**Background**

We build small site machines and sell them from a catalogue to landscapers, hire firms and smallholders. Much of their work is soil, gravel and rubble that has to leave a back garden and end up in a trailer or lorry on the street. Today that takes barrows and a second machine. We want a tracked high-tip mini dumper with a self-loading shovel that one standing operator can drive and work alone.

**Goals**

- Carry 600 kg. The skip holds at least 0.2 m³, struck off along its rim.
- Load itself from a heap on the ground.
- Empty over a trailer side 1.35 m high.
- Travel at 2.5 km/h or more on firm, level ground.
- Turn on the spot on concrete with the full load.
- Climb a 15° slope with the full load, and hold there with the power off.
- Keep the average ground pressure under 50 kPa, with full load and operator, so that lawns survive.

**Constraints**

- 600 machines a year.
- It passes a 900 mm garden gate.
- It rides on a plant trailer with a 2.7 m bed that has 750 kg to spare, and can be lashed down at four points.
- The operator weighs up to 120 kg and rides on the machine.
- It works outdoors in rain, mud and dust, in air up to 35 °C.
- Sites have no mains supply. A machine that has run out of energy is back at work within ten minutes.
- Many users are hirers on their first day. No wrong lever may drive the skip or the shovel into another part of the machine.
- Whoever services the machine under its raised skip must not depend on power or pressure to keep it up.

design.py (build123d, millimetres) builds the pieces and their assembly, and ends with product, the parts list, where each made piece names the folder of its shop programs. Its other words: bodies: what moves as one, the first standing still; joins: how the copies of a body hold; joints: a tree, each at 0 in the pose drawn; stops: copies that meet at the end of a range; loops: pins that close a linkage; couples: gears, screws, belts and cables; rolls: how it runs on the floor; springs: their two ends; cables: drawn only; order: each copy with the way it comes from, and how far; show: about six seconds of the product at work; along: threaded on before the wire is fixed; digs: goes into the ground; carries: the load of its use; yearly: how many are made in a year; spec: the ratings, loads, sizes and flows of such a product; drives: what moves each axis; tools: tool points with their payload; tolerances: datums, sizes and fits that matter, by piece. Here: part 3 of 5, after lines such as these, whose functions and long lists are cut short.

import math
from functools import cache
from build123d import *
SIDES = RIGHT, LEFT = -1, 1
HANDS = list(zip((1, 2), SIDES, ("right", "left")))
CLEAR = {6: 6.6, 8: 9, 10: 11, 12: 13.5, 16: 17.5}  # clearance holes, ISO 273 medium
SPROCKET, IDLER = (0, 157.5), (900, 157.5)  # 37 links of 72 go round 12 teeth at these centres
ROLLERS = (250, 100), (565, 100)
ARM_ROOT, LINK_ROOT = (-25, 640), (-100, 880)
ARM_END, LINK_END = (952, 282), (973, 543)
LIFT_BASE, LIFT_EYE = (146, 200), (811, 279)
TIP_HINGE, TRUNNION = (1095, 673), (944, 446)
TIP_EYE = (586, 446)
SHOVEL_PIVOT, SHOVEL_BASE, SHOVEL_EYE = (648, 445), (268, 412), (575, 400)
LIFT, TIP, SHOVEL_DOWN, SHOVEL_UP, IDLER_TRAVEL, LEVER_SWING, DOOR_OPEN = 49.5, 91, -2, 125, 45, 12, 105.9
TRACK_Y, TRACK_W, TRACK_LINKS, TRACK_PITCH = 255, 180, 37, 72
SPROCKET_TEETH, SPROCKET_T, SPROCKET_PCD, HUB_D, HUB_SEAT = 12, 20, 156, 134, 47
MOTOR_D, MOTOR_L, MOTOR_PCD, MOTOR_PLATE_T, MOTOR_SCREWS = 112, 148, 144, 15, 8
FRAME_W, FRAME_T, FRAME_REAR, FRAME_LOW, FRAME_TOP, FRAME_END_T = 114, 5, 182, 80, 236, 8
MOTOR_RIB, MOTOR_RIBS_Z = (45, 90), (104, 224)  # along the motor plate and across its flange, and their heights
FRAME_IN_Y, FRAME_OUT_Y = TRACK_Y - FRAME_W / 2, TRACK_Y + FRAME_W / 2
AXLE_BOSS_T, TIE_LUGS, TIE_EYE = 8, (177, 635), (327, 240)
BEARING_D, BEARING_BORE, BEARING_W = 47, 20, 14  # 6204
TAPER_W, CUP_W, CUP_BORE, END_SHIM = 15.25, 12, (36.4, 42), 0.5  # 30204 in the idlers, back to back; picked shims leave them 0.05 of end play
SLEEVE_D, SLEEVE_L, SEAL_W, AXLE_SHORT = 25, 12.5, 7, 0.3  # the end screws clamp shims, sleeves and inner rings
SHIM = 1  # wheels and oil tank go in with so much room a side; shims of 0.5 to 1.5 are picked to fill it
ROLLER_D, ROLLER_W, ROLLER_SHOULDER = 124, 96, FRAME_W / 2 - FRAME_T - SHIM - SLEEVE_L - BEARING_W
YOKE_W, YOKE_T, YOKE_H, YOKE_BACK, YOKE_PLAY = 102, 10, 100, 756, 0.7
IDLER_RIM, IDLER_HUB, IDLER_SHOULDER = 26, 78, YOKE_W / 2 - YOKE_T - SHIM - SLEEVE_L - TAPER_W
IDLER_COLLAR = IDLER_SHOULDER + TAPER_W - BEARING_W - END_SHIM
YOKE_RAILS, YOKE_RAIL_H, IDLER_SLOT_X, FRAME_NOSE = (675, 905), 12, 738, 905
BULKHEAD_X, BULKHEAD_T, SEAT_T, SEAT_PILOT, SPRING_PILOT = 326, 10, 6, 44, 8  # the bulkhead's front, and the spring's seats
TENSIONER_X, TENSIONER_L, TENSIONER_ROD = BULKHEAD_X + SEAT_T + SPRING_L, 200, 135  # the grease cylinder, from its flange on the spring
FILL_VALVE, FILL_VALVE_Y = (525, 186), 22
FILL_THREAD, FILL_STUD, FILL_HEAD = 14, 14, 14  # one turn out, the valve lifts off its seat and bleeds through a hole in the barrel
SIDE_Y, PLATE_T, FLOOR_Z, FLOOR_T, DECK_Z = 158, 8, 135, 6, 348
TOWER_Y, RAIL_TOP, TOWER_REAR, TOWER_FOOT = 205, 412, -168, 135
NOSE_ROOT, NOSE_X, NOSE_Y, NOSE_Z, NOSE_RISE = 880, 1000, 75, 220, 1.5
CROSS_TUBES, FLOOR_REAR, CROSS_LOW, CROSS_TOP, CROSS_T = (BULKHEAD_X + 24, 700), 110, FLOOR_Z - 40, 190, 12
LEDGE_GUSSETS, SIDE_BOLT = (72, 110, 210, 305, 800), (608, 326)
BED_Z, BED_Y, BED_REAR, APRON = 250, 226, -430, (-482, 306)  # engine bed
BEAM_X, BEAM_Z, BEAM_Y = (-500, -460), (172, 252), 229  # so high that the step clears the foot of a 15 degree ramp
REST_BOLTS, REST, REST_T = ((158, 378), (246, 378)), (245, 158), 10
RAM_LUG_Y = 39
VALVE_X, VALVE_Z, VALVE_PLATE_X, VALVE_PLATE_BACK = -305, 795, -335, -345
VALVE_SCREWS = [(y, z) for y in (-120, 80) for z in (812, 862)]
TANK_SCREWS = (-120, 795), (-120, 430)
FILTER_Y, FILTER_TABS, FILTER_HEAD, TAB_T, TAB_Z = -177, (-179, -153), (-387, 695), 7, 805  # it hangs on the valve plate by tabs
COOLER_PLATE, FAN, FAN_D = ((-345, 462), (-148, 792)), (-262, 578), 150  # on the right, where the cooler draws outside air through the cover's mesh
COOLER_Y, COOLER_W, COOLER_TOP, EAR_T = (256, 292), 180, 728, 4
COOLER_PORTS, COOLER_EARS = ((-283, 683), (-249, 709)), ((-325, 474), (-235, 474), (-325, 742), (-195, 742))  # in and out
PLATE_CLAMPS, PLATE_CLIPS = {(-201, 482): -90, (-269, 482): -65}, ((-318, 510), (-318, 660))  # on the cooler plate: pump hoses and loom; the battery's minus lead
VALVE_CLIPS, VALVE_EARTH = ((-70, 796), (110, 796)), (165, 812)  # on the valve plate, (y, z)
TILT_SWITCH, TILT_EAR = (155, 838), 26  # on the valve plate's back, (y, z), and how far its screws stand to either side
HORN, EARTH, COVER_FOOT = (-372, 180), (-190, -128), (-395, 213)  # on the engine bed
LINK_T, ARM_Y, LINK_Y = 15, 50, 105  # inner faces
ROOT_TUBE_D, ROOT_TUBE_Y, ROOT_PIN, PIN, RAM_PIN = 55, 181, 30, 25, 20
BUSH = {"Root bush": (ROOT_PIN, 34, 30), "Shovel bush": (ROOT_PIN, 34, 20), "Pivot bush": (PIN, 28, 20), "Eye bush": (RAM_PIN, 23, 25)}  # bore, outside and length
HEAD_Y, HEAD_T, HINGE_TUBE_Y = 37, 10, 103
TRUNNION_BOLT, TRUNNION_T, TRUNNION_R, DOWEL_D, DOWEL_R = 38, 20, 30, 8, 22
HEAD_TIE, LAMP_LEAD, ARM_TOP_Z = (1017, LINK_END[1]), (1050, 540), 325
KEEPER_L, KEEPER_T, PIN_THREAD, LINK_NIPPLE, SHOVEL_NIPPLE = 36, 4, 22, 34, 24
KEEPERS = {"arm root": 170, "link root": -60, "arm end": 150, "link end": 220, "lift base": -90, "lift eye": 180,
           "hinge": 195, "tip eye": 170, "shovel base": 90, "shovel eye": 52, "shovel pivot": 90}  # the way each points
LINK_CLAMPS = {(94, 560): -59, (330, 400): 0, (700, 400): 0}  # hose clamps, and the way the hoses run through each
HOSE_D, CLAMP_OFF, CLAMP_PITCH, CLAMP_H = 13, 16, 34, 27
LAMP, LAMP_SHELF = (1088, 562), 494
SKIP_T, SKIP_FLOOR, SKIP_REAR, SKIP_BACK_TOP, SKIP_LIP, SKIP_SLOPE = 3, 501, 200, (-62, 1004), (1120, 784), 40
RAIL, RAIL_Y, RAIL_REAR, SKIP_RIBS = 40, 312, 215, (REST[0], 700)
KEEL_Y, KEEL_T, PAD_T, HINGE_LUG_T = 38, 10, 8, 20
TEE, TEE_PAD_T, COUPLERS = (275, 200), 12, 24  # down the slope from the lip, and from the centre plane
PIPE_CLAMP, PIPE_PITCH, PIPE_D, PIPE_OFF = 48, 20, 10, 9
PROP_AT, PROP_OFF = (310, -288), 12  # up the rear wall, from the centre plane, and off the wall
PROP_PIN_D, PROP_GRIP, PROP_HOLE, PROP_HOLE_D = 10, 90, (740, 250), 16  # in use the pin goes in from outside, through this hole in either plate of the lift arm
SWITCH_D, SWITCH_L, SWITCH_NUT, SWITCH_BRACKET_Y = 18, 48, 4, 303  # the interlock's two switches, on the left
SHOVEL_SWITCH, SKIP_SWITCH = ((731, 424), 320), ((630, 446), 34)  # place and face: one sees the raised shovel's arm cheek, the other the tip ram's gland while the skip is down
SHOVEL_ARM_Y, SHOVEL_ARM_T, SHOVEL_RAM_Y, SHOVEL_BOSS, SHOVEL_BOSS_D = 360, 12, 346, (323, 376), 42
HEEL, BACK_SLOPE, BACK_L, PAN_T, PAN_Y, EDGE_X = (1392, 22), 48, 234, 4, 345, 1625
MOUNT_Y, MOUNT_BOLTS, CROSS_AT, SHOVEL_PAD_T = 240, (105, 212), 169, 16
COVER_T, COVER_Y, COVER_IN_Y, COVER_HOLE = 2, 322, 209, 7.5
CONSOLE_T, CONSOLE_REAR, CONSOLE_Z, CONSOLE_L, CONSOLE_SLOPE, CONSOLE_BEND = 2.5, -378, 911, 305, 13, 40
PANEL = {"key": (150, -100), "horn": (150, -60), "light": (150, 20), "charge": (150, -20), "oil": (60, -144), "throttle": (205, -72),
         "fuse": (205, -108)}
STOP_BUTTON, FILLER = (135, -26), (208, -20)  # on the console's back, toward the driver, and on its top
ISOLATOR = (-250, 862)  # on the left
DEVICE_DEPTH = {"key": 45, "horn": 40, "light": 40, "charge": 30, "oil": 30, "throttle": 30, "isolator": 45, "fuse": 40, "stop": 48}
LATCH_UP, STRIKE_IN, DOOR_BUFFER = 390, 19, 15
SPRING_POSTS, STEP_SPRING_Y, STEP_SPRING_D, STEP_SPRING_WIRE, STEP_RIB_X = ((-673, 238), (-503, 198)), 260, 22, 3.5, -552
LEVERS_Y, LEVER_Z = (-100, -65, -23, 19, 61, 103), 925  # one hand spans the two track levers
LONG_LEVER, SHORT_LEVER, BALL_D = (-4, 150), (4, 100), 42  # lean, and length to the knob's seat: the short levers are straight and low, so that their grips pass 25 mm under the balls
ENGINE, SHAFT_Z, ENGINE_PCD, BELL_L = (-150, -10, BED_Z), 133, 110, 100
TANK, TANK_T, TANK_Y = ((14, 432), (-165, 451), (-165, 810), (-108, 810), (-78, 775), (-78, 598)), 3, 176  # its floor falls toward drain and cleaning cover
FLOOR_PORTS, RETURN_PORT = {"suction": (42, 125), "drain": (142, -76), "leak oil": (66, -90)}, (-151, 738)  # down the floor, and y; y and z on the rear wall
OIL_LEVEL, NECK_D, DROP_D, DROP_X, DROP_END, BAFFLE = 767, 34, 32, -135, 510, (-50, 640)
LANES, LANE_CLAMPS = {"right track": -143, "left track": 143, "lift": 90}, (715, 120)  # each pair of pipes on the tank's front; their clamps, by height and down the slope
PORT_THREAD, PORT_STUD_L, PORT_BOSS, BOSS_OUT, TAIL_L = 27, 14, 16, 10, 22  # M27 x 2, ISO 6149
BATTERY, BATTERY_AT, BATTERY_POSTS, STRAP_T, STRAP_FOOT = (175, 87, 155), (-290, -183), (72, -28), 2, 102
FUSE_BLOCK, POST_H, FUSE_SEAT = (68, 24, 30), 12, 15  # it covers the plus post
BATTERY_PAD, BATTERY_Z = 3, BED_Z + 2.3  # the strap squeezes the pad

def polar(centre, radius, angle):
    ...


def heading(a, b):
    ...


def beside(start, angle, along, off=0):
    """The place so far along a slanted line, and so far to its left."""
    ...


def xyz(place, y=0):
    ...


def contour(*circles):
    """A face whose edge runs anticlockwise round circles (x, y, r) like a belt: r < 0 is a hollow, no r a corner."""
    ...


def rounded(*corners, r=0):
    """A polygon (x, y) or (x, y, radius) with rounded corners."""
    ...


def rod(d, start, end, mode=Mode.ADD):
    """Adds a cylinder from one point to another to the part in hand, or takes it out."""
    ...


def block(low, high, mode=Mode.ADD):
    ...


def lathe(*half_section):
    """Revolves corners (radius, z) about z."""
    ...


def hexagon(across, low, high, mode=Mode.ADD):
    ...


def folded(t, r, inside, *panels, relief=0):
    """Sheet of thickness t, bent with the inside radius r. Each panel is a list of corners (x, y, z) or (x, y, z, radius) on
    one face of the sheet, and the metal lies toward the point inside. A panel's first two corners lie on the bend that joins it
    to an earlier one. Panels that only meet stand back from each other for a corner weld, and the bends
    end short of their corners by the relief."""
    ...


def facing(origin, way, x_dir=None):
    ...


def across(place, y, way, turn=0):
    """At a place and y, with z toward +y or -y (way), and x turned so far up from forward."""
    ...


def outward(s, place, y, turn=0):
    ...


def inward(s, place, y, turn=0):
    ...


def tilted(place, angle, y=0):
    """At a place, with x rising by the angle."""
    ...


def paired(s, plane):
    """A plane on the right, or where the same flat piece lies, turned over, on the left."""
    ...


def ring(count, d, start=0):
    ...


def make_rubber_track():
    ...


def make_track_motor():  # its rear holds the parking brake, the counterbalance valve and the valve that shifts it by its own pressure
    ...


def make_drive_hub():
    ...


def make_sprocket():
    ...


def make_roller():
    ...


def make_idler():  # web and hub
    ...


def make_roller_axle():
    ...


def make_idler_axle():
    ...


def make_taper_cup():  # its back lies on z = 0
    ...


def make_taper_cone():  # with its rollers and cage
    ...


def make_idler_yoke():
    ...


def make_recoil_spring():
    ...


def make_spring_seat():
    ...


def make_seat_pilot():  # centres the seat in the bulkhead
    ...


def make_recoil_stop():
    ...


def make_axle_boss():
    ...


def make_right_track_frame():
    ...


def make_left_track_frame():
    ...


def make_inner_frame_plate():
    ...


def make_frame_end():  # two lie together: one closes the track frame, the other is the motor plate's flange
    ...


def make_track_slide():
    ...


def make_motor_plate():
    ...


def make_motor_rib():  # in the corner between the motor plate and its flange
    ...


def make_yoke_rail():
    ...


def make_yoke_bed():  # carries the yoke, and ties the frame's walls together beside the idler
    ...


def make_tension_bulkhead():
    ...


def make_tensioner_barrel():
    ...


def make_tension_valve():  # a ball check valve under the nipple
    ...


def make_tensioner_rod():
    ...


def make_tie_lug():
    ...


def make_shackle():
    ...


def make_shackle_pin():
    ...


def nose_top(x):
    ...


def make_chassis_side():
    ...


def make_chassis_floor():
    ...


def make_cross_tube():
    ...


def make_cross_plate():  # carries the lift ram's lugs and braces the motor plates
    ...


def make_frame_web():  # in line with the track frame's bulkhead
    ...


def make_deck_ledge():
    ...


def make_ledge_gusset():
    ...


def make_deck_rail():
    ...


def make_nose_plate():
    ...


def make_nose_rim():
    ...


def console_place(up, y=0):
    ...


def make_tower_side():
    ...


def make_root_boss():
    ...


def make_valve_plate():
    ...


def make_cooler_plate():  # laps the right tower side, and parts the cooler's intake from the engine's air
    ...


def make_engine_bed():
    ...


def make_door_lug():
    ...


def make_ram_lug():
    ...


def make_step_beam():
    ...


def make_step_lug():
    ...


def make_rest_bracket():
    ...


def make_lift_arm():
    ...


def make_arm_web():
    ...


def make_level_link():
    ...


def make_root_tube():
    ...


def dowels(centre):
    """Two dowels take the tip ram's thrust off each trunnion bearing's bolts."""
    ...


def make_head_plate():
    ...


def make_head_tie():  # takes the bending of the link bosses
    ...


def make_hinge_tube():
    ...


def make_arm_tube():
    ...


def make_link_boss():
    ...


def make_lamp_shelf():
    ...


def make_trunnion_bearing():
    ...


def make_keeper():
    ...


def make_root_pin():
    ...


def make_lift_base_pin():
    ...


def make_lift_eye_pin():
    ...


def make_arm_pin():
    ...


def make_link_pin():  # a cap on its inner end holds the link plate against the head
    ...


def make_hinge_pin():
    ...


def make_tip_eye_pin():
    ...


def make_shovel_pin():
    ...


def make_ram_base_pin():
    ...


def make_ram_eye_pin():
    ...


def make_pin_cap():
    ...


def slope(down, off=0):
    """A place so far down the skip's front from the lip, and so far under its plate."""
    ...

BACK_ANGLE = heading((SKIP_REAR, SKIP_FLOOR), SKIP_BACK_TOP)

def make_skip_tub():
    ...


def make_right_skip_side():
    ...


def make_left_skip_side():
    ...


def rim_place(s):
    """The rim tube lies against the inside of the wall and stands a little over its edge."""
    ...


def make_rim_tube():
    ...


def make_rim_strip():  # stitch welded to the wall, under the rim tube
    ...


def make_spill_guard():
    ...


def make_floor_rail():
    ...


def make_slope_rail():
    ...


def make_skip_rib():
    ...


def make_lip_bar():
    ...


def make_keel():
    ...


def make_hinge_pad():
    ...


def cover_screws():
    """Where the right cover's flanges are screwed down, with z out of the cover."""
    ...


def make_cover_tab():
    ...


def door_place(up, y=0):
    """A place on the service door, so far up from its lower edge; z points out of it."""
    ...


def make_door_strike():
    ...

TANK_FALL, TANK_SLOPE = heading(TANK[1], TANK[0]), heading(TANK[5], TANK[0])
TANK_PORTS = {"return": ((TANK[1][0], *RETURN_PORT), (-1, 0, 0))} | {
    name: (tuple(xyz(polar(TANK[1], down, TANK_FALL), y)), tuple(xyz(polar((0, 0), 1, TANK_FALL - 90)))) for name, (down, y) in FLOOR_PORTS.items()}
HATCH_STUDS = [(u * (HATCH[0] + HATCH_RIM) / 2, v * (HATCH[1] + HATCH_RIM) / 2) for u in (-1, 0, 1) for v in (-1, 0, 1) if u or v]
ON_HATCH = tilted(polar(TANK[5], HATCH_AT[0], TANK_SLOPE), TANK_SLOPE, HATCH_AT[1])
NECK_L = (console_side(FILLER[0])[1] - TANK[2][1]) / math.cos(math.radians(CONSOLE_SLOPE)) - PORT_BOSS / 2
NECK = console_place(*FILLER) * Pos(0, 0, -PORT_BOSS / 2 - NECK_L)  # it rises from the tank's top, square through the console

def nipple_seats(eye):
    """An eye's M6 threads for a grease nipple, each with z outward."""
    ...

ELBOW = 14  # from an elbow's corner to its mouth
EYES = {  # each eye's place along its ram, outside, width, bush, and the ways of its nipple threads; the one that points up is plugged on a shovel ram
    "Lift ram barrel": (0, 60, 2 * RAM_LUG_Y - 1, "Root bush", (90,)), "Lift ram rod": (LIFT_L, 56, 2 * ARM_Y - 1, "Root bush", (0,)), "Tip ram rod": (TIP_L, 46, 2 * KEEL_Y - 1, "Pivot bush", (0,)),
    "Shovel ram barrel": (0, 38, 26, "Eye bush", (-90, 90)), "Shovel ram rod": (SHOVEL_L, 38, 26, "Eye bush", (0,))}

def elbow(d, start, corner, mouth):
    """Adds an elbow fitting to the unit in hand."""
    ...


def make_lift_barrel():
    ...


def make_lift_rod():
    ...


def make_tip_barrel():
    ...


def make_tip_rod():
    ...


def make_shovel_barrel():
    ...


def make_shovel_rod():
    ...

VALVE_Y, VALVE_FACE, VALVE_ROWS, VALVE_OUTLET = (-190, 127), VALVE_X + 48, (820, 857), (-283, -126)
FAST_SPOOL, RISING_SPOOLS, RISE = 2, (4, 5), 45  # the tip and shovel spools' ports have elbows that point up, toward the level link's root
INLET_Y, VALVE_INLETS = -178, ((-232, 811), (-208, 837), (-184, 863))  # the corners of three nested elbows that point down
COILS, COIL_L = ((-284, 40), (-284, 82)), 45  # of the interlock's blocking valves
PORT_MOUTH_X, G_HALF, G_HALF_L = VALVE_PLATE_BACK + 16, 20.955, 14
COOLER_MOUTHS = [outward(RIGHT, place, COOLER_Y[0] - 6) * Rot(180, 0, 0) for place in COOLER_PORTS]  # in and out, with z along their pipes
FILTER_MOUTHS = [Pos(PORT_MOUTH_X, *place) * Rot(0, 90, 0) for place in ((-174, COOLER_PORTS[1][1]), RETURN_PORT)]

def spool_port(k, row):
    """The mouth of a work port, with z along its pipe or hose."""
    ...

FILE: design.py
def make_valve_bank():  # with its elbows
    with BuildPart() as valve:
        block((VALVE_PLATE_X, VALVE_Y[0], VALVE_Z), (VALVE_X + 35, VALVE_Y[1], VALVE_Z + 85))
        for y, z in VALVE_SCREWS:
            rod(8, (VALVE_PLATE_X, y, z), (VALVE_PLATE_X + 18, y, z), Mode.SUBTRACT)
        for k, y in enumerate(LEVERS_Y):  # G3/8 ports; the fast-travel spool has none
            for row, z in enumerate(VALVE_ROWS):
                if k in RISING_SPOOLS:
                    elbow(18, (VALVE_X, y, z), (VALVE_FACE, y, z), spool_port(k, row).position)
                elif k != FAST_SPOOL:
                    rod(20, (VALVE_X, y, z), (VALVE_FACE, y, z))
        for x, z in VALVE_INLETS:
            elbow(16, (VALVE_X, INLET_Y, z), (x, INLET_Y, z), (x, INLET_Y, z - ELBOW))
        rod(24, (*VALVE_OUTLET, VALVE_Z - 10), (*VALVE_OUTLET, VALVE_Z))
        for place in COILS:
            rod(27, (*place, VALVE_Z - COIL_L), (*place, VALVE_Z))
        for k, y in enumerate(LEVERS_Y):
            rod(28, (VALVE_X, y, VALVE_Z - (55 if k == FAST_SPOOL else 40)), (VALVE_X, y, VALVE_Z))  # the spool's centring spring, or its ball detent
            block((VALVE_X - 16, y - 14, VALVE_Z + 85), (VALVE_X + 16, y + 14, LEVER_Z + 16))
            rod(18.1, (VALVE_X, y - 8.1, LEVER_Z), (VALVE_X, y + 8.1, LEVER_Z), Mode.SUBTRACT)
            gate = [beside((VALVE_X, LEVER_Z), 90 + s * LEVER_SWING, up, s * 4) for s, up in ((-1, 0), (-1, 24), (1, 24), (1, 0))]
            extrude(Plane.XZ.offset(-y) * rounded(*gate), 4.5, both=True, mode=Mode.SUBTRACT)
    return valve.part


def oil_ports(*mouths):
    """Adds G1/2 ports; the lines' end fittings screw into them."""
    for mouth in mouths:
        rod(27, (mouth * Pos(0, 0, -G_HALF_L - 2)).position, mouth.position)
        rod(G_HALF, (mouth * Pos(0, 0, -G_HALF_L)).position, mouth.position, Mode.SUBTRACT)


def make_oil_cooler():  # its fan draws through the core and blows through the plate
    seat, (inner, outer), half = -TOWER_Y - FLOOR_T, (-y for y in COOLER_Y), COOLER_W / 2
    low = FAN[1] - half
    with BuildPart() as cooler:
        block((FAN[0] - half, outer, low), (FAN[0] + half, inner, COOLER_TOP))
        with Locations(*[xyz((FAN[0], FAN[1] + 16 * k), outer) for k in range(-5, 6)]):  # fins between the tubes
            Box(COOLER_W - 16, 6, 10, mode=Mode.SUBTRACT)
        rod(FAN_D + 16, xyz(FAN, inner), xyz(FAN, seat))  # shroud, motor and guard
        with BuildSketch(Plane.XZ.offset(-seat)):
            with Locations(FAN):
                for r in (75, 63, 51):
                    Circle(r)
                    Circle(r - 9, mode=Mode.SUBTRACT)
        extrude(amount=30, mode=Mode.SUBTRACT)
        for x, z in COOLER_EARS:
            edge = low if z < low else COOLER_TOP - EAR_T
            block((x - 10, inner, edge), (x + 10, seat, edge + EAR_T))
            block((x - 10, seat - EAR_T, min(edge, z - 10)), (x + 10, seat, max(edge + EAR_T, z + 10)))
            rod(CLEAR[6], (x, seat - EAR_T, z), (x, seat, z), Mode.SUBTRACT)
        oil_ports(*COOLER_MOUTHS)
    return cooler.part


def make_filter_head():
    x, low = FILTER_HEAD
    with BuildPart() as head:
        rod(76, (x, FILTER_Y, low), (x, FILTER_Y, low + 57))
        block((x, FILTER_Y - 20, low), (VALVE_PLATE_BACK, FILTER_Y + 42, low + 57))
        rod(22, (x, FILTER_Y, low - 12), (x, FILTER_Y, low))
        for y in FILTER_TABS:
            block((VALVE_PLATE_BACK - TAB_T, y - 12, low + 57), (VALVE_PLATE_BACK, y + 12, TAB_Z + 12))
            rod(CLEAR[8], (VALVE_PLATE_BACK - TAB_T, y, TAB_Z), (VALVE_PLATE_BACK, y, TAB_Z), Mode.SUBTRACT)
        oil_ports(*FILTER_MOUTHS)
    return head.part


def make_filter_can():
    with BuildPart() as can:
        lathe((0, -87), (38, -87, 10), (38, 0), (11, 0), (11, -14), (0, -14))
    return can.part


def knob_seat(lever):
    return tilted(polar((0, 30), lever[1] - 30, 90 - lever[0] * 1.5), -lever[0] * 1.5)


def valve_lever(lever):
    with BuildPart() as part:
        rod(18, (0, -8, 0), (0, 8, 0))
        rod(8, (0, 0, 0), (0, 0, 30))
        with Locations((0, 0, 30)):
            Sphere(4.2)
        rod(8, (0, 0, 30), (knob_seat(lever) * Pos(0, 0, 12)).position)
    return part.part


def make_long_lever():
    return valve_lever(LONG_LEVER)


def make_short_lever():
    return valve_lever(SHORT_LEVER)


def make_lever_grip():
    with BuildPart() as grip:
        lathe((4.2, -32), (7.5, -32), (13.5, 40, 11), (0, 40), (0, 12), (4, 12), (4, 0), (4.2, 0))
    return grip.part


def make_lever_ball():
    with BuildPart() as knob:
        lathe((4, 0), (8, 0), (8, 3), (BALL_D / 2, 9, 12), (BALL_D / 2, 34, 15), (0, 34), (0, 12), (4, 12))
    return knob.part


def panel_device(depth, *head):
    """A device for a 22 mm panel hole, with its head above z = 0 and its terminals so far below."""
    with BuildPart() as device:
        lathe((0, -depth), (10, -depth), (10, -18), (11, -18), (11, 0), *head)
    return device.part


def make_stop_button():
    return panel_device(DEVICE_DEPTH["stop"], (15, 0), (15, 10), (10, 10), (10, 18), (20, 20), (20, 30, 8), (0, 30))


def make_push_button():
    return panel_device(DEVICE_DEPTH["horn"], (15, 0), (15, 8), (11, 8), (11, 12), (0, 12))


def make_warning_lamp():
    return panel_device(DEVICE_DEPTH["oil"], (14, 0), (14, 4), (11, 4), (11, 12, 6), (0, 12))


def make_fuse_holder():
    return panel_device(DEVICE_DEPTH["fuse"], (14, 0), (14, 9), (0, 9))


def keyed(depth, bow):
    with BuildPart() as switch:
        add(panel_device(depth, (16, 0), (16, 6), (9, 6), (9, 12), (0, 12)))
        block((-bow / 2, -2.5, 12), (bow / 2, 2.5, 30))
    return switch.part


def make_key_switch():
    return keyed(DEVICE_DEPTH["key"], 24)


def make_isolator():
    return keyed(DEVICE_DEPTH["isolator"], 40)


def make_panel_nut():
    with BuildPart() as nut:
        hexagon(27, 0, 5)
        rod(22, (0, 0, 0), (0, 0, 5), Mode.SUBTRACT)
    return nut.part


def make_throttle_housing():
    with BuildPart() as housing:
        add(panel_device(DEVICE_DEPTH["throttle"], (15, 0), (15, 4), (0, 4)))
        block((-20, -12, 4), (20, 12, 32))
        rod(16.1, (0, -6.1, 18), (0, 6.1, 18), Mode.SUBTRACT)
        gate = [beside((0, 18), 90 + s * 25, up, s * 3) for s, up in ((-1, 0), (-1, 22), (1, 22), (1, 0))]
        extrude(Plane.XZ * rounded(*gate), 3.5, both=True, mode=Mode.SUBTRACT)
    return housing.part


def make_throttle_lever():
    with BuildPart() as lever:
        rod(16, (0, -6, 0), (0, 6, 0))
        rod(6, (0, 0, 0), (0, 0, 30))
        with Locations((0, 0, 36)):
            Sphere(12)
    return lever.part


def make_latch_housing():
    with BuildPart() as housing:
        lathe((6.05, -18), (11, -18), (11, 0), (15, 0), (15, 3), (13, 5), (6.05, 5))
    return housing.part


def make_latch_spindle():
    with BuildPart() as spindle:
        lathe((0, -18.9), (6, -18.9), (6, 5.1), (10, 5.1), (10, 9), (0, 9))
        block((-18, -3, 9), (18, 3, 24))
        block((-4, -4, -21.8), (4, 4, -18.9))
        rod(6, (0, 0, -21.8), (0, 0, -8), Mode.SUBTRACT)
    return spindle.part

def make_latch_cam():
    with BuildPart() as cam:
        with BuildSketch(Plane.XY.offset(-22)):
            add(contour((0, 0, 10), (29, 0, 7)))
            Rectangle(8, 8, mode=Mode.SUBTRACT)
        extrude(amount=3)
        for s in SIDES:  # its ramps draw the door in
            extrude(Plane.YZ.offset(14) * rounded((s * 2, -19), (s * 10, -21.4), (s * 10, -19)), 24, dir=(1, 0, 0), mode=Mode.SUBTRACT)
        rod(20, (0, 0, -19), (0, 0, -18.1))
        rod(12.1, (0, 0, -19), (0, 0, -18.1), Mode.SUBTRACT)
    return cam.part


def make_battery():
    with BuildPart() as battery:
        Box(*BATTERY, align=(Align.CENTER, Align.CENTER, Align.MIN))
        fillet(battery.faces().sort_by(Axis.Z)[-1].edges(), 2)
        for s in SIDES:
            foot = Vector(s * BATTERY_POSTS[0], BATTERY_POSTS[1], BATTERY[2])
            rod(12, foot, foot + (0, 0, POST_H))
            rod(6, foot, foot + (0, 0, POST_H), Mode.SUBTRACT)
    return battery.part


def make_fuse_block():  # screwed down on the plus post, which it covers; the screw lies deep under its top
    long, wide, high = FUSE_BLOCK
    with BuildPart() as fuses:
        block((14 - long, -wide / 2, 1), (14, wide / 2, high))
        fillet(fuses.faces().sort_by(Axis.Z)[-1].edges(), 3)
        for d, low, top in ((12.4, 0, POST_H), (CLEAR[6], POST_H, FUSE_SEAT), (12, FUSE_SEAT, high)):
            rod(d, (0, 0, low), (0, 0, top), Mode.SUBTRACT)
    return fuses.part


def make_battery_pad():
    with BuildPart() as pad:
        with BuildSketch():
            RectangleRounded(BATTERY[0] - 6, BATTERY[1] - 6, 6)
        extrude(amount=BATTERY_PAD)
    return pad.part


def make_battery_strap():
    x, y, top, w = BATTERY[0] / 2 + STRAP_T + 0.6, BATTERY[1] / 2 + STRAP_T + 0.6, BATTERY_Z - BED_Z + BATTERY[2] + STRAP_T, 15
    cross = [(x, -w), (x, w), (w, w), (w, y), (-w, y), (-w, w), (-x, w), (-x, -w), (-w, -w), (-w, -y), (w, -y), (w, -w)]
    with BuildPart() as strap:
        add(folded(STRAP_T, STRAP_T, (0, 0, 0), [(*corner, top) for corner in cross],
                   *([(-w, s * y, top), (w, s * y, top), (w, s * y, top - 28, 5), (-w, s * y, top - 28, 5)] for s in SIDES),
                   *([(s * x, -w, top), (s * x, w, top), (s * x, w, STRAP_T), (s * x, -w, STRAP_T)] for s in SIDES),
                   *([(s * x, -w, STRAP_T), (s * x, w, STRAP_T), (s * (STRAP_FOOT + 7.5), w, STRAP_T, 5), (s * (STRAP_FOOT + 7.5), -w, STRAP_T, 5)] for s in SIDES)))
        for s in SIDES:
            rod(CLEAR[6], (s * STRAP_FOOT, 0, 0), (s * STRAP_FOOT, 0, STRAP_T), Mode.SUBTRACT)
    return strap.part


def make_horn():
    with BuildPart() as horn:
        lathe((0, -18), (4, -18), (4, 0), (12, 0), (12, 8), (38, 14), (38, 30, 5), (0, 30))
    return horn.part


def make_tilt_switch():  # its back is at z = 0, and x points up
    with BuildPart() as switch:
        block((-16, -TILT_EAR - 7, 0), (16, TILT_EAR + 7, EAR_T))
        block((-16, -18, 0), (16, 18, 12))
        for s in SIDES:
            rod(CLEAR[6], (0, s * TILT_EAR, 0), (0, s * TILT_EAR, EAR_T), Mode.SUBTRACT)
    return switch.part


def make_work_lamp():
    high = LAMP[1] - LAMP_SHELF
    with BuildPart() as lamp:
        revolve(Plane.XY * rounded((-30, 0), (-30, 20, 8), (4, 35), (14, 35), (14, 38), (22, 38), (22, 33), (20, 33), (20, 0)), Axis.X)
        block((-14, -14, -high), (6, 14, -24))
        rod(8, (-4, 0, -high - 14), (-4, 0, -high))
    return lamp.part


def make_lamp_lens():
    with BuildPart() as lens:
        revolve(Plane.XY * rounded((20, 0), (20, 32.9), (23, 32.9), (28, 12, 40), (28, 0)), Axis.X)
    return lens.part


def make_pipe_tee():
    with BuildPart() as tee:
        block((-20, -36, 0), (20, 36, 22))
        for s in SIDES:  # quick couplers
            rod(18, (-70, s * COUPLERS, 11), (-20, s * COUPLERS, 11))
        rod(CLEAR[8], (0, 0, 0), (0, 0, 22), Mode.SUBTRACT)
    return tee.part


def make_hose_clamp():
    with BuildPart() as clamp:
        block((-12, -30, 0), (12, 30, CLAMP_H))
        for s in SIDES:
            rod(HOSE_D + 0.5, (-12, s * CLAMP_PITCH / 2, CLAMP_OFF), (12, s * CLAMP_PITCH / 2, CLAMP_OFF), Mode.SUBTRACT)
        rod(CLEAR[8], (0, 0, 0), (0, 0, CLAMP_H), Mode.SUBTRACT)
    return clamp.part


def make_pipe_clamp():
    with BuildPart() as clamp:
        block((-19, -13, 0), (19, 13, 2 * PIPE_OFF))
        for s in SIDES:
            rod(PIPE_D + 0.5, (s * PIPE_PITCH / 2, -13, PIPE_OFF), (s * PIPE_PITCH / 2, 13, PIPE_OFF), Mode.SUBTRACT)
        rod(CLEAR[6], (0, 0, 0), (0, 0, 2 * PIPE_OFF), Mode.SUBTRACT)
        rod(8, (0, 0, 0), (0, 0, 2), Mode.SUBTRACT)  # room for a weld stud's flange
    return clamp.part


# The P-clips of the battery's minus lead
P_CLIP_D = 12  # diameter of the cable, pipe or hose that it holds
P_CLIP_W = 15  # width of the steel band
P_CLIP_T = 1  # thickness of the band
P_CLIP_LINER = 1.8  # thickness of the rubber under the band
P_CLIP_BEND = 1.5  # inner radius of the upper leg's bend
P_CLIP_HOLE = 6.4  # screw hole
P_CLIP_HX = 15.0  # from the bundle's axis to the screw
P_CLIP_END = 22.5  # from the bundle's axis to the legs' end
P_CLIP_RUN = 6.25  # straight rubber on the lower leg
P_CLIP_ARC = 288  # how far the rubber goes round the loop
P_CLIP_WIDE = 17.4  # width over the rubber


def make_p_clip_band():
    r, b = P_CLIP_D / 2 + P_CLIP_LINER + P_CLIP_T / 2, P_CLIP_BEND + P_CLIP_T / 2  # to the middle of the band: the loop, the upper leg's bend
    zl, zu = r + P_CLIP_T / 2, 1.5 * P_CLIP_T + 0.2
    fall = math.asin((zl - zu - b) / (r + b))
    xb = (r + b) * math.cos(fall)
    deg = math.degrees(fall)
    with BuildPart() as band:
        with BuildLine(Plane.XZ) as path:
            Line((P_CLIP_END, P_CLIP_T / 2), (0, P_CLIP_T / 2))
            CenterArc((0, zl), r, -90, -270 - deg)
            CenterArc((xb, zu + b), b, 180 - deg, 90 + deg)
            Line((xb, zu), (P_CLIP_END, zu))
        with BuildSketch(Plane(origin=(P_CLIP_END, 0, P_CLIP_T / 2), x_dir=(0, 1, 0), z_dir=(-1, 0, 0))):
            Rectangle(P_CLIP_W, P_CLIP_T)
        sweep(path=path.line)
        with Locations((P_CLIP_HX, 0)):
            Cylinder(P_CLIP_HOLE / 2, 10, mode=Mode.SUBTRACT)
        fillet(band.edges().filter_by(Axis.Z).group_by(Axis.X)[-1], 0.4 * P_CLIP_W)  # the legs' rounded ends
    return band.part


def make_p_clip_liner():
    r = P_CLIP_D / 2 + P_CLIP_LINER  # the band's inside
    zl = r + P_CLIP_T
    with BuildPart() as liner:
        with BuildSketch(Plane.YZ) as channel:  # a channel that grips the band's edges
            with Locations((0, (P_CLIP_T + P_CLIP_LINER - 0.8) / 2)):
                Rectangle(P_CLIP_WIDE, P_CLIP_T + P_CLIP_LINER + 0.8)
            with Locations((0, P_CLIP_T / 2)):
                Rectangle(P_CLIP_W + 0.1, P_CLIP_T + 0.1, mode=Mode.SUBTRACT)
            with Locations((0, -0.5)):
                Rectangle(P_CLIP_W - 4, 1.2, mode=Mode.SUBTRACT)
        extrude(amount=P_CLIP_RUN)
        revolve(channel.sketch, axis=Axis((0, 0, zl), (0, 1, 0)), revolution_arc=P_CLIP_ARC)
        split(bisect_by=Plane.XY)  # the screw presses the lips flat on the face below
    return liner.part


def make_proximity_switch():  # its face is at z = 0
    with BuildPart() as switch:
        lathe((0, 0), (SWITCH_D / 2, 0), (SWITCH_D / 2, SWITCH_L - 8), (6, SWITCH_L - 8), (6, SWITCH_L), (0, SWITCH_L))
    return switch.part


def make_switch_nut():
    with BuildPart() as nut:
        hexagon(24, 0, SWITCH_NUT)
        rod(SWITCH_D, (0, 0, 0), (0, 0, SWITCH_NUT), Mode.SUBTRACT)
    return nut.part


def make_rest_buffer():
    with BuildPart() as buffer:
        lathe((0, -10), (4, -10), (4, 0), (20, 0), (20, 30, 3), (0, 30))
    return buffer.part


def make_prop_pin():
    r, tip = PROP_PIN_D / 2, -PROP_GRIP - 9.6
    with BuildPart() as pin:
        lathe((0, tip), (r - 1.5, tip), (r, tip + 1.5), (r, 0), (7, 0), (7, 2.5), (4, 2.5), (4, 21.5), (0, 21.5))
        with BuildSketch(Plane.XY.offset(2.5)):
            SlotOverall(40, 15)
        extrude(amount=15)
        with Locations(*[(s * (r - 0.9), 0, -PROP_GRIP - 1.9) for s in SIDES]):
            Sphere(1.9)
    return pin.part


def make_grommet():
    with BuildPart() as grommet:
        lathe((3.5, -3), (8, -3), (9, -0.5), (9, 0), (8, 0), (8, HEAD_T), (11, HEAD_T), (11, HEAD_T + 2), (3.5, HEAD_T + 2))
    return grommet.part


def make_grease_nipple():
    with BuildPart() as nipple:
        lathe((0, -5), (3, -5), (3, 0), (4, 0), (4, 3), (6, 3), (6, 14, 3), (0, 14))
    return nipple.part


# Standard parts

def tube_ring(bore, outer, length):
    with BuildPart() as part:
        lathe((bore / 2, 0), (outer / 2, 0), (outer / 2, length), (bore / 2, length))
    return part.part


def dowel(d, length):
    with BuildPart() as pin:
        lathe((0, 0), (0.4 * d, 0), (d / 2, 0.1 * d), (d / 2, length - 0.1 * d), (0.4 * d, length), (0, length))
    return pin.part


@cache
def hex_bolt(d, length):
    flats, high = {6: (10, 4), 8: (13, 5.3), 10: (16, 6.4), 12: (18, 7.5), 16: (24, 10)}[d]
    with BuildPart() as bolt:
        hexagon(flats, 0, high)
        rod(d, (0, 0, -length), (0, 0, 0))
    return bolt.part


@cache
def cap_screw(d, length, head=None, high=None):
    with BuildPart() as screw:
        head, high = head or {6: 10, 8: 13, 10: 16, 12: 18}[d], high or d
        lathe((0, -length), (d / 2, -length), (d / 2, 0), (head / 2, 0), (head / 2, high * 0.9), (head / 2 - high * 0.1, high), (0, high))
        hexagon(0.8 * d, high / 2, high, Mode.SUBTRACT)
    return screw.part


@cache
def button_screw(d, length):
    with BuildPart() as screw:
        lathe((0, -length), (d / 2, -length), (d / 2, 0), (0.875 * d, 0), (0.875 * d, 0.1 * d), (0.5 * d, 0.55 * d, 0.6 * d), (0, 0.55 * d))
        hexagon(0.65 * d, 0.2 * d, d, Mode.SUBTRACT)
    return screw.part


def set_screw(d, length):
    with BuildPart() as screw:
        lathe((0, -length), (d / 2, -length), (d / 2, 0), (0, 0))
        hexagon(d / 2, -d / 2, 0, Mode.SUBTRACT)
    return screw.part


def countersunk_screw(d, length):
    with BuildPart() as screw:
        lathe((0, -length), (d / 2, -length), (d / 2, -0.62 * d), (1.12 * d, 0), (0, 0))
        hexagon(0.67 * d, -0.35 * d, 0, Mode.SUBTRACT)
    return screw.part


def weld_stud(length):
    with BuildPart() as part:
        lathe((0, 0), (3.75, 0), (3.75, 1), (2.7, 1), (2.7, 2), (3, 2), (3, length), (0, length))
    return part.part


@cache
def nut(d, high):
    with BuildPart() as part:
        hexagon({6: 10, 8: 13, 10: 16, 16: 24}[d], 0, high)
        rod(d, (0, 0, 0), (0, 0, high), Mode.SUBTRACT)
    return part.part


# Where the small parts go

WHEELS = [(s, place, ROLLER_SHOULDER) for s in SIDES for place in ROLLERS] + [(s, IDLER, IDLER_SHOULDER) for s in SIDES]
ARM_OUT = SHOVEL_ARM_Y + SHOVEL_ARM_T
PINS = [  # each pin, its body, and the place of its keeper
    ("Root pin-1", "frame", outward(LEFT, ARM_ROOT, TOWER_Y, KEEPERS["arm root"])),
    ("Root pin-2", "frame", outward(LEFT, LINK_ROOT, TOWER_Y, KEEPERS["link root"])),
    ("Lift base pin-1", "frame", outward(RIGHT, LIFT_BASE, RAM_LUG_Y + 10, KEEPERS["lift base"])),
    ("Lift eye pin-1", "lift arm", outward(RIGHT, LIFT_EYE, ARM_Y + LINK_T, KEEPERS["lift eye"])),
    ("Arm pin-1", "lift arm", outward(RIGHT, ARM_END, ARM_Y + LINK_T, KEEPERS["arm end"])),
    ("Hinge pin-1", "skip", outward(RIGHT, TIP_HINGE, HINGE_TUBE_Y + 0.5 + HINGE_LUG_T, KEEPERS["hinge"])),
    ("Tip eye pin-1", "skip", outward(RIGHT, TIP_EYE, KEEL_Y + KEEL_T, KEEPERS["tip eye"])),
    *[(f"Link pin-{k}", "level link", outward(s, LINK_END, LINK_Y + LINK_T, KEEPERS["link end"])) for k, s in enumerate(SIDES, 1)],
    *[(f"Shovel pin-{k}", "skip", inward(s, SHOVEL_PIVOT, RAIL_Y - RAIL - 10, KEEPERS["shovel pivot"])) for k, s in enumerate(SIDES, 1)],
    *[(f"Ram base pin-{k}", "skip", outward(s, SHOVEL_BASE, ARM_OUT, KEEPERS["shovel base"])) for k, s in enumerate(SIDES, 1)],
    *[(f"Ram eye pin-{k}", "shovel", outward(s, SHOVEL_EYE, ARM_OUT, KEEPERS["shovel eye"])) for k, s in enumerate(SIDES, 1)]]
CAPS = [outward(s, SHOVEL_PIVOT, SHOVEL_BOSS[1] + 0.5) for s in SIDES] + [inward(s, LINK_END, HEAD_Y - 0.5) for s in SIDES]  # on the free ends of the shovel pins and the link pins
TUBES = {  # each pivot tube's body, place, length, outside diameter and nipple
    "Root tube-1": ("lift arm", across(ARM_ROOT, -ROOT_TUBE_Y, 1, 70), 2 * ROOT_TUBE_Y, ROOT_TUBE_D, ROOT_TUBE_Y),  # its nipple lies where it bends least
    "Root tube-2": ("level link", across(LINK_ROOT, -ROOT_TUBE_Y, 1, 0), 2 * ROOT_TUBE_Y, ROOT_TUBE_D, ROOT_TUBE_Y),
    "Hinge tube-1": ("head", across(TIP_HINGE, -HINGE_TUBE_Y, 1, -15), 2 * HINGE_TUBE_Y, 50, HINGE_TUBE_Y),
    "Arm tube-1": ("head", across(ARM_END, 0.5 - ARM_Y, 1, 0), 2 * ARM_Y - 1, 45, ARM_Y - 0.5),
    **{f"Link boss-{k}": ("head", outward(s, LINK_END, HEAD_Y, -15), LINK_Y - 0.5 - HEAD_Y, 45, LINK_NIPPLE) for k, s in enumerate(SIDES, 1)},
    **{f"Shovel boss-{k}": ("shovel", outward(s, SHOVEL_PIVOT, SHOVEL_BOSS[0], 60), SHOVEL_BOSS[1] - SHOVEL_BOSS[0], SHOVEL_BOSS_D, SHOVEL_NIPPLE) for k, s in enumerate(SIDES, 1)}}
TRUNNIONS = [outward(s, TRUNNION, HEAD_Y + HEAD_T) for s in SIDES]
RAMS = {  # each ram's place, and how the bodies of its barrel and its rod begin
    ("Lift ram", 1): (tilted(LIFT_BASE, heading(LIFT_BASE, LIFT_EYE)), "lift ram"), ("Tip ram", 1): (tilted(TRUNNION, heading(TRUNNION, TIP_EYE)), "tip ram"),
    **{("Shovel ram", k): (tilted(SHOVEL_BASE, heading(SHOVEL_BASE, SHOVEL_EYE), s * SHOVEL_RAM_Y) * Rot(90 + 90 * s, 0, 0), f"{hand} shovel ram") for k, s, hand in HANDS}}
RAM_EYES = [(f"{ram} {end}", k, f"{body} {end}", place) for (ram, k), (place, body) in RAMS.items() for end in ("barrel", "rod") if f"{ram} {end}" in EYES]
BUSHES = [(name, body, place * end, {"Root": "Root bush", "Shovel": "Shovel bush"}.get(name.split()[0], "Pivot bush"))  # each bush's seat, body, place and kind
          for name, (body, place, long, *_) in TUBES.items() for end in (Pos(0, 0, 0.8), Pos(0, 0, long - 0.8) * Rot(180, 0, 0))]
BUSHES += [(f"Trunnion bearing-{k}", "head", place * Pos(0, 0, TRUNNION_T) * Rot(180, 0, 0), "Pivot bush") for k, place in enumerate(TRUNNIONS, 1)]
for eye, k, body, place in RAM_EYES:
    x, _, width, kind, _ = EYES[eye]
    BUSHES += [(f"{eye}-{k}", body, place * inward(s, (x, 0), width / 2 - 0.5), kind) for s in SIDES[:width // BUSH[kind][2]]]
NIPPLES = [(name, body, place * Pos(d / 2, 0, along) * Rot(0, 90, 0)) for name, (body, place, _, d, along) in TUBES.items()]
NIPPLES += [(f"Trunnion bearing-{k}", "head", place * Pos(TRUNNION_R, 0, TRUNNION_T / 2) * Rot(0, 90, 0)) for k, place in enumerate(TRUNNIONS, 1)]
NIPPLES += [(f"Tension valve-{k}", f"{hand} tensioner barrel", outward(s, FILL_VALVE, TRACK_Y + FILL_VALVE_Y + FILL_HEAD)) for k, s, hand in HANDS]
NIPPLES += [(f"{eye}-{k}", body, place * nipple_seats(eye)[1 - k]) for eye, k, body, place in RAM_EYES]
CRANK = Pos(*ENGINE) * Pos(0, 0, SHAFT_Z)
FORWARD, OVER = Rot(0, 90, 0), Rot(180, 0, 0)  # turn z to +x, and to -z
ON_PANEL = {name: console_place(*place) for name, place in PANEL.items()}
ON_PANEL |= {"stop": console_place(0) * Pos(-CONSOLE_T, *STOP_BUTTON) * Rot(0, -90, 0), "isolator": outward(LEFT, ISOLATOR, TOWER_Y), "latch": door_place(LATCH_UP)}
LEVERS = [(Pos(VALVE_X, y, LEVER_Z), SHORT_LEVER if k in (2, 4) else LONG_LEVER, k in (3, 5)) for k, y in enumerate(LEVERS_Y)]  # place, rod, and whether it has a ball
TEES = [tilted(slope(TEE[0]), 180 + SKIP_SLOPE, s * TEE[1]) for s in SIDES]
PIPE_HOLDER = tilted(slope(PIPE_CLAMP, PAD_T), 180 + SKIP_SLOPE)
TIE_EYES = [(s, (x, TIE_EYE[1])) for s in SIDES for x in TIE_LUGS]
CLAMPS = [inward(s, place, LINK_Y, way) for s in SIDES for place, way in LINK_CLAMPS.items()] + [inward(RIGHT, place, TOWER_Y, way) for place, way in PLATE_CLAMPS.items()]
CLIPS = [inward(RIGHT, place, TOWER_Y) for place in PLATE_CLIPS] + [facing((VALVE_PLATE_BACK, *place), (-1, 0, 0), (0, 0, 1)) for place in VALVE_CLIPS]
TILT_SEAT = facing((VALVE_PLATE_BACK, *TILT_SWITCH), (-1, 0, 0), (0, 0, 1))
TANK_CLAMPS = [place * Rot(0, 0, 90) for y in LANES.values() for place in (tilted((TANK[5][0], LANE_CLAMPS[0]), -90, y), tilted(polar(TANK[5], LANE_CLAMPS[1], TANK_SLOPE), TANK_SLOPE, y))]
SWITCHES = [  # each switch, with z from its face to its lead, and the near face and the thickness of the plate that its nuts clamp
    (inward(LEFT, *SHOVEL_SWITCH), SHOVEL_SWITCH[1] - SWITCH_BRACKET_Y - FRAME_T / 2, FRAME_T), (outward(LEFT, *SKIP_SWITCH), KEEL_Y - SKIP_SWITCH[1], KEEL_T)]
PLUS, MINUS = (Pos(*BATTERY_AT, BATTERY_Z) * Pos(s * BATTERY_POSTS[0], BATTERY_POSTS[1], BATTERY[2]) for s in (LEFT, RIGHT))
MOUNTS = [tilted(HEEL, 180 - BACK_SLOPE, s * MOUNT_Y) for s in SIDES]
COVER_SCREWS = [(s, plane) for s in SIDES for plane in cover_screws()]
ON_TANK = {name: facing(at, way, (0, 1, 0)) * Pos(0, 0, BOSS_OUT) for name, (at, way) in TANK_PORTS.items()} | {"filler": NECK * Pos(0, 0, NECK_L + PORT_BOSS)}
DROP_TOP = Pos(DROP_X, *RETURN_PORT)
ON_WALL = tilted(polar((SKIP_REAR, SKIP_FLOOR), PROP_AT[0], BACK_ANGLE), BACK_ANGLE, PROP_AT[1])
COVER_FEET = [Pos(COVER_FOOT[0], s * COVER_FOOT[1], BED_Z) for s in SIDES]
SPRING_WAY = heading(*SPRING_POSTS)


def on_axis(s, x):
    """On the line of an idler's slide, with z forward."""
    return Pos(x, s * TRACK_Y, IDLER[1]) * FORWARD


def ram_place(base, eye, y=0):
    return tilted(base, heading(base, eye), y)


def each(places, shape):
    return [place * shape for place in places]


def pair(y, shape):
    return [Pos(0, s * y, 0) * shape for s in SIDES]


def pins(piece, shape):
    return [place * shape for name, _, place in PINS if name.startswith(piece)]


def tubes(piece, shape):
    return [tube[1] * shape for name, tube in TUBES.items() if name.startswith(piece)]


def bushes(kind):
    return each([place for *_, place, other in BUSHES if other == kind], tube_ring(*BUSH[kind]))


def flipped(s):
    """Turns a piece that is drawn for the left round for the right."""
    return Rot(0, 0, 90 - 90 * s)


def screw_place(s, plane):
    return paired(s, plane) * (OVER if s == LEFT else Pos())


if __name__ == "__main__":
    wheel_sides = lambda wheels, out=0: [across(place, s * TRACK_Y + e * (shoulder + out), e) for s, place, shoulder in wheels for e in SIDES]
    bearing_backs = lambda out: wheel_sides(WHEELS[:4], BEARING_W + out) + wheel_sides(WHEELS[4:], TAPER_W + out)
    hatch_studs = [ON_HATCH * Pos(*place) for place in HATCH_STUDS]
    roller_sides = [across(place, s * TRACK_Y + e * FRAME_W / 2, e) for s in SIDES for place in ROLLERS for e in SIDES]
    tie_eyes = [Pos(xyz(place, s * TIE_EYE[0])) for s, place in TIE_EYES]
    shovel_rams = [RAMS["Shovel ram", k][0] for k in (1, 2)]
    assembly = Compound(children=[
        Pos(0, 0, FLOOR_Z) * make_chassis_floor(),  # Chassis floor-1
        *pair(SIDE_Y - PLATE_T / 2, make_chassis_side()),  # Chassis side
        *each([Pos(x, -FRAME_IN_Y, FLOOR_Z - 20) * Rot(0, 0, 90) for x in CROSS_TUBES], make_cross_tube()),  # Cross tube
        Pos(FLOOR_REAR, 0, 0) * make_cross_plate(),  # Cross plate-1
        *pair((SIDE_Y + FRAME_IN_Y) / 2, Pos(BULKHEAD_X, 0, FLOOR_Z) * make_frame_web()),  # Frame web
        *pair(RAM_LUG_Y + 5, make_ram_lug()),  # Ram lug
        make_nose_plate(),  # Nose plate-1
        tilted(nose_top(NOSE_X), heading(nose_top(NOSE_X), nose_top(NOSE_ROOT))) * make_nose_rim(),  # Nose rim-1
        *each([Pos(TOWER_REAR, s * (TOWER_Y + SIDE_Y - PLATE_T) / 2, DECK_Z) for s in SIDES], make_deck_ledge()),  # Deck ledge
        *each([Pos(x, 0, 0) * flipped(s) for s in SIDES for x in LEDGE_GUSSETS], make_ledge_gusset()),  # Ledge gusset
        *each([outward(s, SIDE_BOLT, SIDE_Y) for s in SIDES], hex_bolt(10, 16)),  # Side bolt
        *pair(TOWER_Y - PLATE_T / 2, make_deck_rail()),  # Deck rail
        *pair(TOWER_Y - PLATE_T / 2, make_tower_side()),  # Tower side
        *each([inward(s, place, TOWER_Y - PLATE_T) for s in SIDES for place in (ARM_ROOT, LINK_ROOT)], make_root_boss()),  # Root boss
        *each([paired(s, plane.offset(-COVER_T - FLOOR_T / 2)) for s, plane in COVER_SCREWS], make_cover_tab()),  # Cover tab
        Pos(VALVE_PLATE_X, 0, 0) * make_valve_plate(),  # Valve plate-1
        make_door_strike(),  # Door strike-1
        Pos(0, -TOWER_Y, 0) * make_cooler_plate(),  # Cooler plate-1
        make_engine_bed(),  # Engine bed-1
        *pair(BED_Y - FLOOR_T / 2, make_door_lug()),  # Door lug
        Pos(sum(BEAM_X) / 2, -BEAM_Y, sum(BEAM_Z) / 2) * Rot(0, 0, 90) * make_step_beam(),  # Step beam-1
        *pair(BEAM_Y + PLATE_T / 2, make_step_lug()),  # Step lug
        Pos(0, -TRACK_Y, 0) * make_right_track_frame(),  # Right track frame-1
        Pos(0, TRACK_Y, 0) * make_left_track_frame(),  # Left track frame-1
        *pair(FRAME_IN_Y + FRAME_T / 2, make_inner_frame_plate()),  # Inner frame plate
        *each([Pos(FRAME_REAR - n * FRAME_END_T, s * TRACK_Y, 0) for n in (0, 1) for s in SIDES], make_frame_end()),  # Frame end
        *pair(TRACK_Y, make_track_slide()),  # Track slide
        *pair(FRAME_IN_Y - MOTOR_PLATE_T / 2, make_motor_plate()),  # Motor plate
        *each([Pos(FRAME_REAR - 2 * FRAME_END_T, s * FRAME_IN_Y, z) * Rot(90 - 90 * s, 0, 0) for s in SIDES for z in MOTOR_RIBS_Z], make_motor_rib()),  # Motor rib
        *each([Pos(YOKE_RAILS[0], s * TRACK_Y + e * (FRAME_W / 2 - FRAME_T - YOKE_T / 2), IDLER[1] + YOKE_H / 2 + YOKE_PLAY) for s in SIDES for e in SIDES], make_yoke_rail()),  # Yoke rail
        *each([Pos(0, s * TRACK_Y, IDLER[1] - YOKE_H / 2 - YOKE_PLAY) for s in SIDES], make_yoke_bed()),  # Yoke bed
        *each([Pos(BULKHEAD_X, s * TRACK_Y, IDLER[1]) for s in SIDES], make_tension_bulkhead()),  # Tension bulkhead
        *each(roller_sides, make_axle_boss()),  # Axle boss
        *each([eye * flipped(SIDES[k // 2]) for k, eye in enumerate(tie_eyes)], make_tie_lug()),  # Tie lug
        *each(tie_eyes, make_shackle()),  # Shackle
        *each(tie_eyes, make_shackle_pin()),  # Shackle pin
        *each([outward(s, SPROCKET, FRAME_IN_Y) for s in SIDES], make_track_motor()),  # Track motor
        *each([outward(s, SPROCKET, FRAME_IN_Y) for s in SIDES], make_drive_hub()),  # Drive hub
        *each([inward(s, SPROCKET, FRAME_IN_Y - MOTOR_PLATE_T) * Pos(*p) for s in SIDES for p in ring(MOTOR_SCREWS, MOTOR_PCD, 22.5)], cap_screw(10, 30)),  # Motor screw
        *each([outward(s, SPROCKET, FRAME_IN_Y + HUB_SEAT) for s in SIDES], make_sprocket()),  # Sprocket
        *each([outward(s, SPROCKET, FRAME_IN_Y + HUB_SEAT + SPROCKET_T) * Pos(*p) for s in SIDES for p in ring(MOTOR_SCREWS, SPROCKET_PCD)], cap_screw(10, 35)),  # Sprocket screw
        *each([outward(s, place, TRACK_Y) for s in SIDES for place in ROLLERS], make_roller()),  # Roller
        *each([outward(s, place, TRACK_Y) for s in SIDES for place in ROLLERS], make_roller_axle()),  # Roller axle
        *each([outward(s, IDLER, TRACK_Y) for s in SIDES], make_idler()),  # Idler
        *each([outward(s, IDLER, TRACK_Y) for s in SIDES], make_idler_axle()),  # Idler axle
        *each(wheel_sides(WHEELS[:4]), tube_ring(BEARING_BORE, 28.6, BEARING_W)),  # Bearing inner ring
        *each(wheel_sides(WHEELS[:4]), tube_ring(28.7, BEARING_D, BEARING_W)),  # Bearing outer ring
        *each(wheel_sides(WHEELS[4:]), make_taper_cone()),  # Taper bearing inner ring
        *each(wheel_sides(WHEELS[4:]), make_taper_cup()),  # Taper bearing outer ring
        *each(wheel_sides(WHEELS[4:], IDLER_COLLAR - IDLER_SHOULDER), tube_ring(BEARING_BORE + 0.1, 28, END_SHIM)),  # Bearing shim
        *each(bearing_backs(0), tube_ring(BEARING_BORE, SLEEVE_D, SLEEVE_L)),  # Wheel sleeve
        *each(bearing_backs(0.5), tube_ring(SLEEVE_D, BEARING_D, SEAL_W)),  # Wheel seal
        *each(bearing_backs(SLEEVE_L) + [inward(s, place, TOWER_Y - PLATE_T) for s in SIDES for place in TANK_SCREWS], tube_ring(13, 28, SHIM)),  # Shim
        *each([place * Pos(0, 0, AXLE_BOSS_T) for place in roller_sides] + [place * Pos(up, 0, SHOVEL_PAD_T + PLATE_T) for place in MOUNTS for up in MOUNT_BOLTS], tube_ring(13, 24, 2.5)),  # Washer M12
        *each([place * Pos(0, 0, AXLE_BOSS_T + 2.5) for place in roller_sides], cap_screw(12, 35)),  # Roller screw
        *each([Pos(YOKE_BACK, s * TRACK_Y, IDLER[1]) for s in SIDES], make_idler_yoke()),  # Idler yoke
        *each([across(IDLER, s * TRACK_Y + e * (YOKE_W / 2 - 0.26), e) for s in SIDES for e in SIDES], countersunk_screw(12, 30)),  # Idler screw
        *each([on_axis(s, YOKE_BACK + YOKE_T) for s in SIDES], hex_bolt(12, 25)),  # Yoke bolt
        *each([on_axis(s, BULKHEAD_X + SEAT_T) for s in SIDES], make_recoil_spring()),  # Recoil spring
        *each([on_axis(s, BULKHEAD_X) for s in SIDES], make_spring_seat()),  # Spring seat
        *each([on_axis(s, BULKHEAD_X - BULKHEAD_T) for s in SIDES], make_seat_pilot()),  # Seat pilot
        *each([on_axis(s, BULKHEAD_X + SEAT_T) for s in SIDES], make_recoil_stop()),  # Recoil stop

        *each([on_axis(s, BULKHEAD_X - BULKHEAD_T) * OVER for s in SIDES], nut(16, 14.8)),  # Nut M16
        *each([Pos(TENSIONER_X, s * TRACK_Y, IDLER[1]) for s in SIDES], make_tensioner_barrel()),  # Tensioner barrel
        *each([Pos(YOKE_BACK, s * TRACK_Y, IDLER[1]) for s in SIDES], make_tensioner_rod()),  # Tensioner rod
        *each([outward(s, FILL_VALVE, TRACK_Y + FILL_VALVE_Y) for s in SIDES], make_tension_valve()),  # Tension valve
        *each([Pos(xyz(SPROCKET, s * TRACK_Y)) for s in SIDES], make_rubber_track()),  # Rubber track
        *each([Pos(sum(x for x, _ in REST_BOLTS) / 2, s * REST[1], 0) * flipped(s) for s in SIDES], make_rest_bracket()),  # Rest bracket
        *each([Pos(REST[0], s * REST[1], SKIP_FLOOR - RAIL - 30) for s in SIDES], make_rest_buffer()),  # Rest buffer
        *each([outward(s, place, TOWER_Y) for s in SIDES for place in REST_BOLTS], hex_bolt(10, 20)),  # Rest bolt
        *pair(ARM_Y + LINK_T / 2, make_lift_arm()),  # Lift arm
        Pos(605, 0, ARM_TOP_Z) * make_arm_web(),  # Arm web-1
        *pair(LINK_Y + LINK_T / 2, make_level_link()),  # Level link
        *tubes("Root tube", make_root_tube()),  # Root tube
        *each(CLAMPS, make_hose_clamp()),  # Hose clamp
        *each([place * Pos(0, 0, CLAMP_H) for place in CLAMPS], hex_bolt(8, 40)),  # Clamp bolt
        *pair(HEAD_Y + HEAD_T / 2, make_head_plate()),  # Head plate
        Pos(xyz(HEAD_TIE, -HEAD_Y)) * Rot(0, 0, 90) * make_head_tie(),  # Head tie-1
        outward(RIGHT, LAMP_LEAD, HEAD_Y) * make_grommet(),  # Grommet-1
        *tubes("Hinge tube", make_hinge_tube()),  # Hinge tube
        *tubes("Arm tube", make_arm_tube()),  # Arm tube
        *tubes("Link boss", make_link_boss()),  # Link boss
        Pos(LAMP[0], 0, LAMP_SHELF) * make_lamp_shelf(),  # Lamp shelf-1
        Pos(xyz(LAMP)) * make_work_lamp(),  # Work lamp-1
        Pos(xyz(LAMP)) * make_lamp_lens(),  # Lamp lens-1
        *each(TRUNNIONS, make_trunnion_bearing()),  # Trunnion bearing
        *each([place * Pos(0, e * TRUNNION_BOLT, TRUNNION_T) for place in TRUNNIONS for e in SIDES], hex_bolt(10, 30)),  # Trunnion bolt
        *each([place * Pos(*p, TRUNNION_T) * OVER for place in TRUNNIONS for p in dowels((0, 0))], dowel(DOWEL_D, 28)),  # Dowel
        *bushes("Root bush"),  # Root bush
        *bushes("Shovel bush"),  # Shovel bush
        *bushes("Pivot bush"),  # Pivot bush
        *bushes("Eye bush"),  # Eye bush
        *each([place for *_, place in NIPPLES], make_grease_nipple()),  # Grease nipple
        *pins("Root pin", make_root_pin()),  # Root pin
        *pins("Lift base pin", make_lift_base_pin()),  # Lift base pin
        *pins("Lift eye pin", make_lift_eye_pin()),  # Lift eye pin
        *pins("Arm pin", make_arm_pin()),  # Arm pin
        *pins("Hinge pin", make_hinge_pin()),  # Hinge pin
        *pins("Tip eye pin", make_tip_eye_pin()),  # Tip eye pin
        *pins("Link pin", make_link_pin()),  # Link pin
        *pins("Shovel pin", make_shovel_pin()),  # Shovel pin
        *pins("Ram base pin", make_ram_base_pin()),  # Ram base pin
        *pins("Ram eye pin", make_ram_eye_pin()),  # Ram eye pin
        *pins("", make_keeper()),  # Keeper
        *each(CAPS, make_pin_cap()),  # Pin cap
        *each([place * Pos(0, 0, KEEPER_T) for *_, place in PINS] + [place * Pos(0, 0, KEEPER_T) for place in CAPS], hex_bolt(10, 20)),  # Pin bolt
        *each([place * Pos(KEEPER_L, 0, KEEPER_T) for *_, place in PINS], hex_bolt(8, 12)),  # Keeper bolt
        ram_place(LIFT_BASE, LIFT_EYE) * make_lift_barrel(),  # Lift ram barrel-1
        ram_place(LIFT_BASE, LIFT_EYE) * make_lift_rod(),  # Lift ram rod-1
        ram_place(TRUNNION, TIP_EYE) * make_tip_barrel(),  # Tip ram barrel-1
        ram_place(TRUNNION, TIP_EYE) * make_tip_rod(),  # Tip ram rod-1
        *each(shovel_rams, make_shovel_barrel()),  # Shovel ram barrel
        *each(shovel_rams, make_shovel_rod()),  # Shovel ram rod
        make_skip_tub(),  # Skip tub-1
        make_right_skip_side(),  # Right skip side-1
        make_left_skip_side(),  # Left skip side-1
        *each([rim_place(s) for s in SIDES], make_rim_tube()),  # Rim tube
        *each([rim_place(s) * Pos(0, s * (10 - SKIP_T / 2), -20) for s in SIDES], make_rim_strip()),  # Rim strip
        make_spill_guard(),  # Spill guard-1
        *each([Pos(RAIL_REAR, s * (RAIL_Y - RAIL / 2), SKIP_FLOOR - RAIL / 2) for s in SIDES], make_floor_rail()),  # Floor rail
        *each([tilted(slope(0, RAIL / 2), 180 + SKIP_SLOPE, s * (RAIL_Y - RAIL / 2)) for s in SIDES], make_slope_rail()),  # Slope rail
        *each([Pos(x, s * (KEEL_Y + KEEL_T), SKIP_FLOOR - RAIL / 2) * Rot(0, 0, 90 * s) for s in SIDES for x in SKIP_RIBS], make_skip_rib()),  # Skip rib
        tilted(SKIP_LIP, 180 + SKIP_SLOPE) * make_lip_bar(),  # Lip bar-1
        *pair(KEEL_Y + KEEL_T / 2, make_keel()),  # Keel
        tilted(SKIP_LIP, 180 + SKIP_SLOPE) * make_hinge_pad(),  # Hinge pad-1
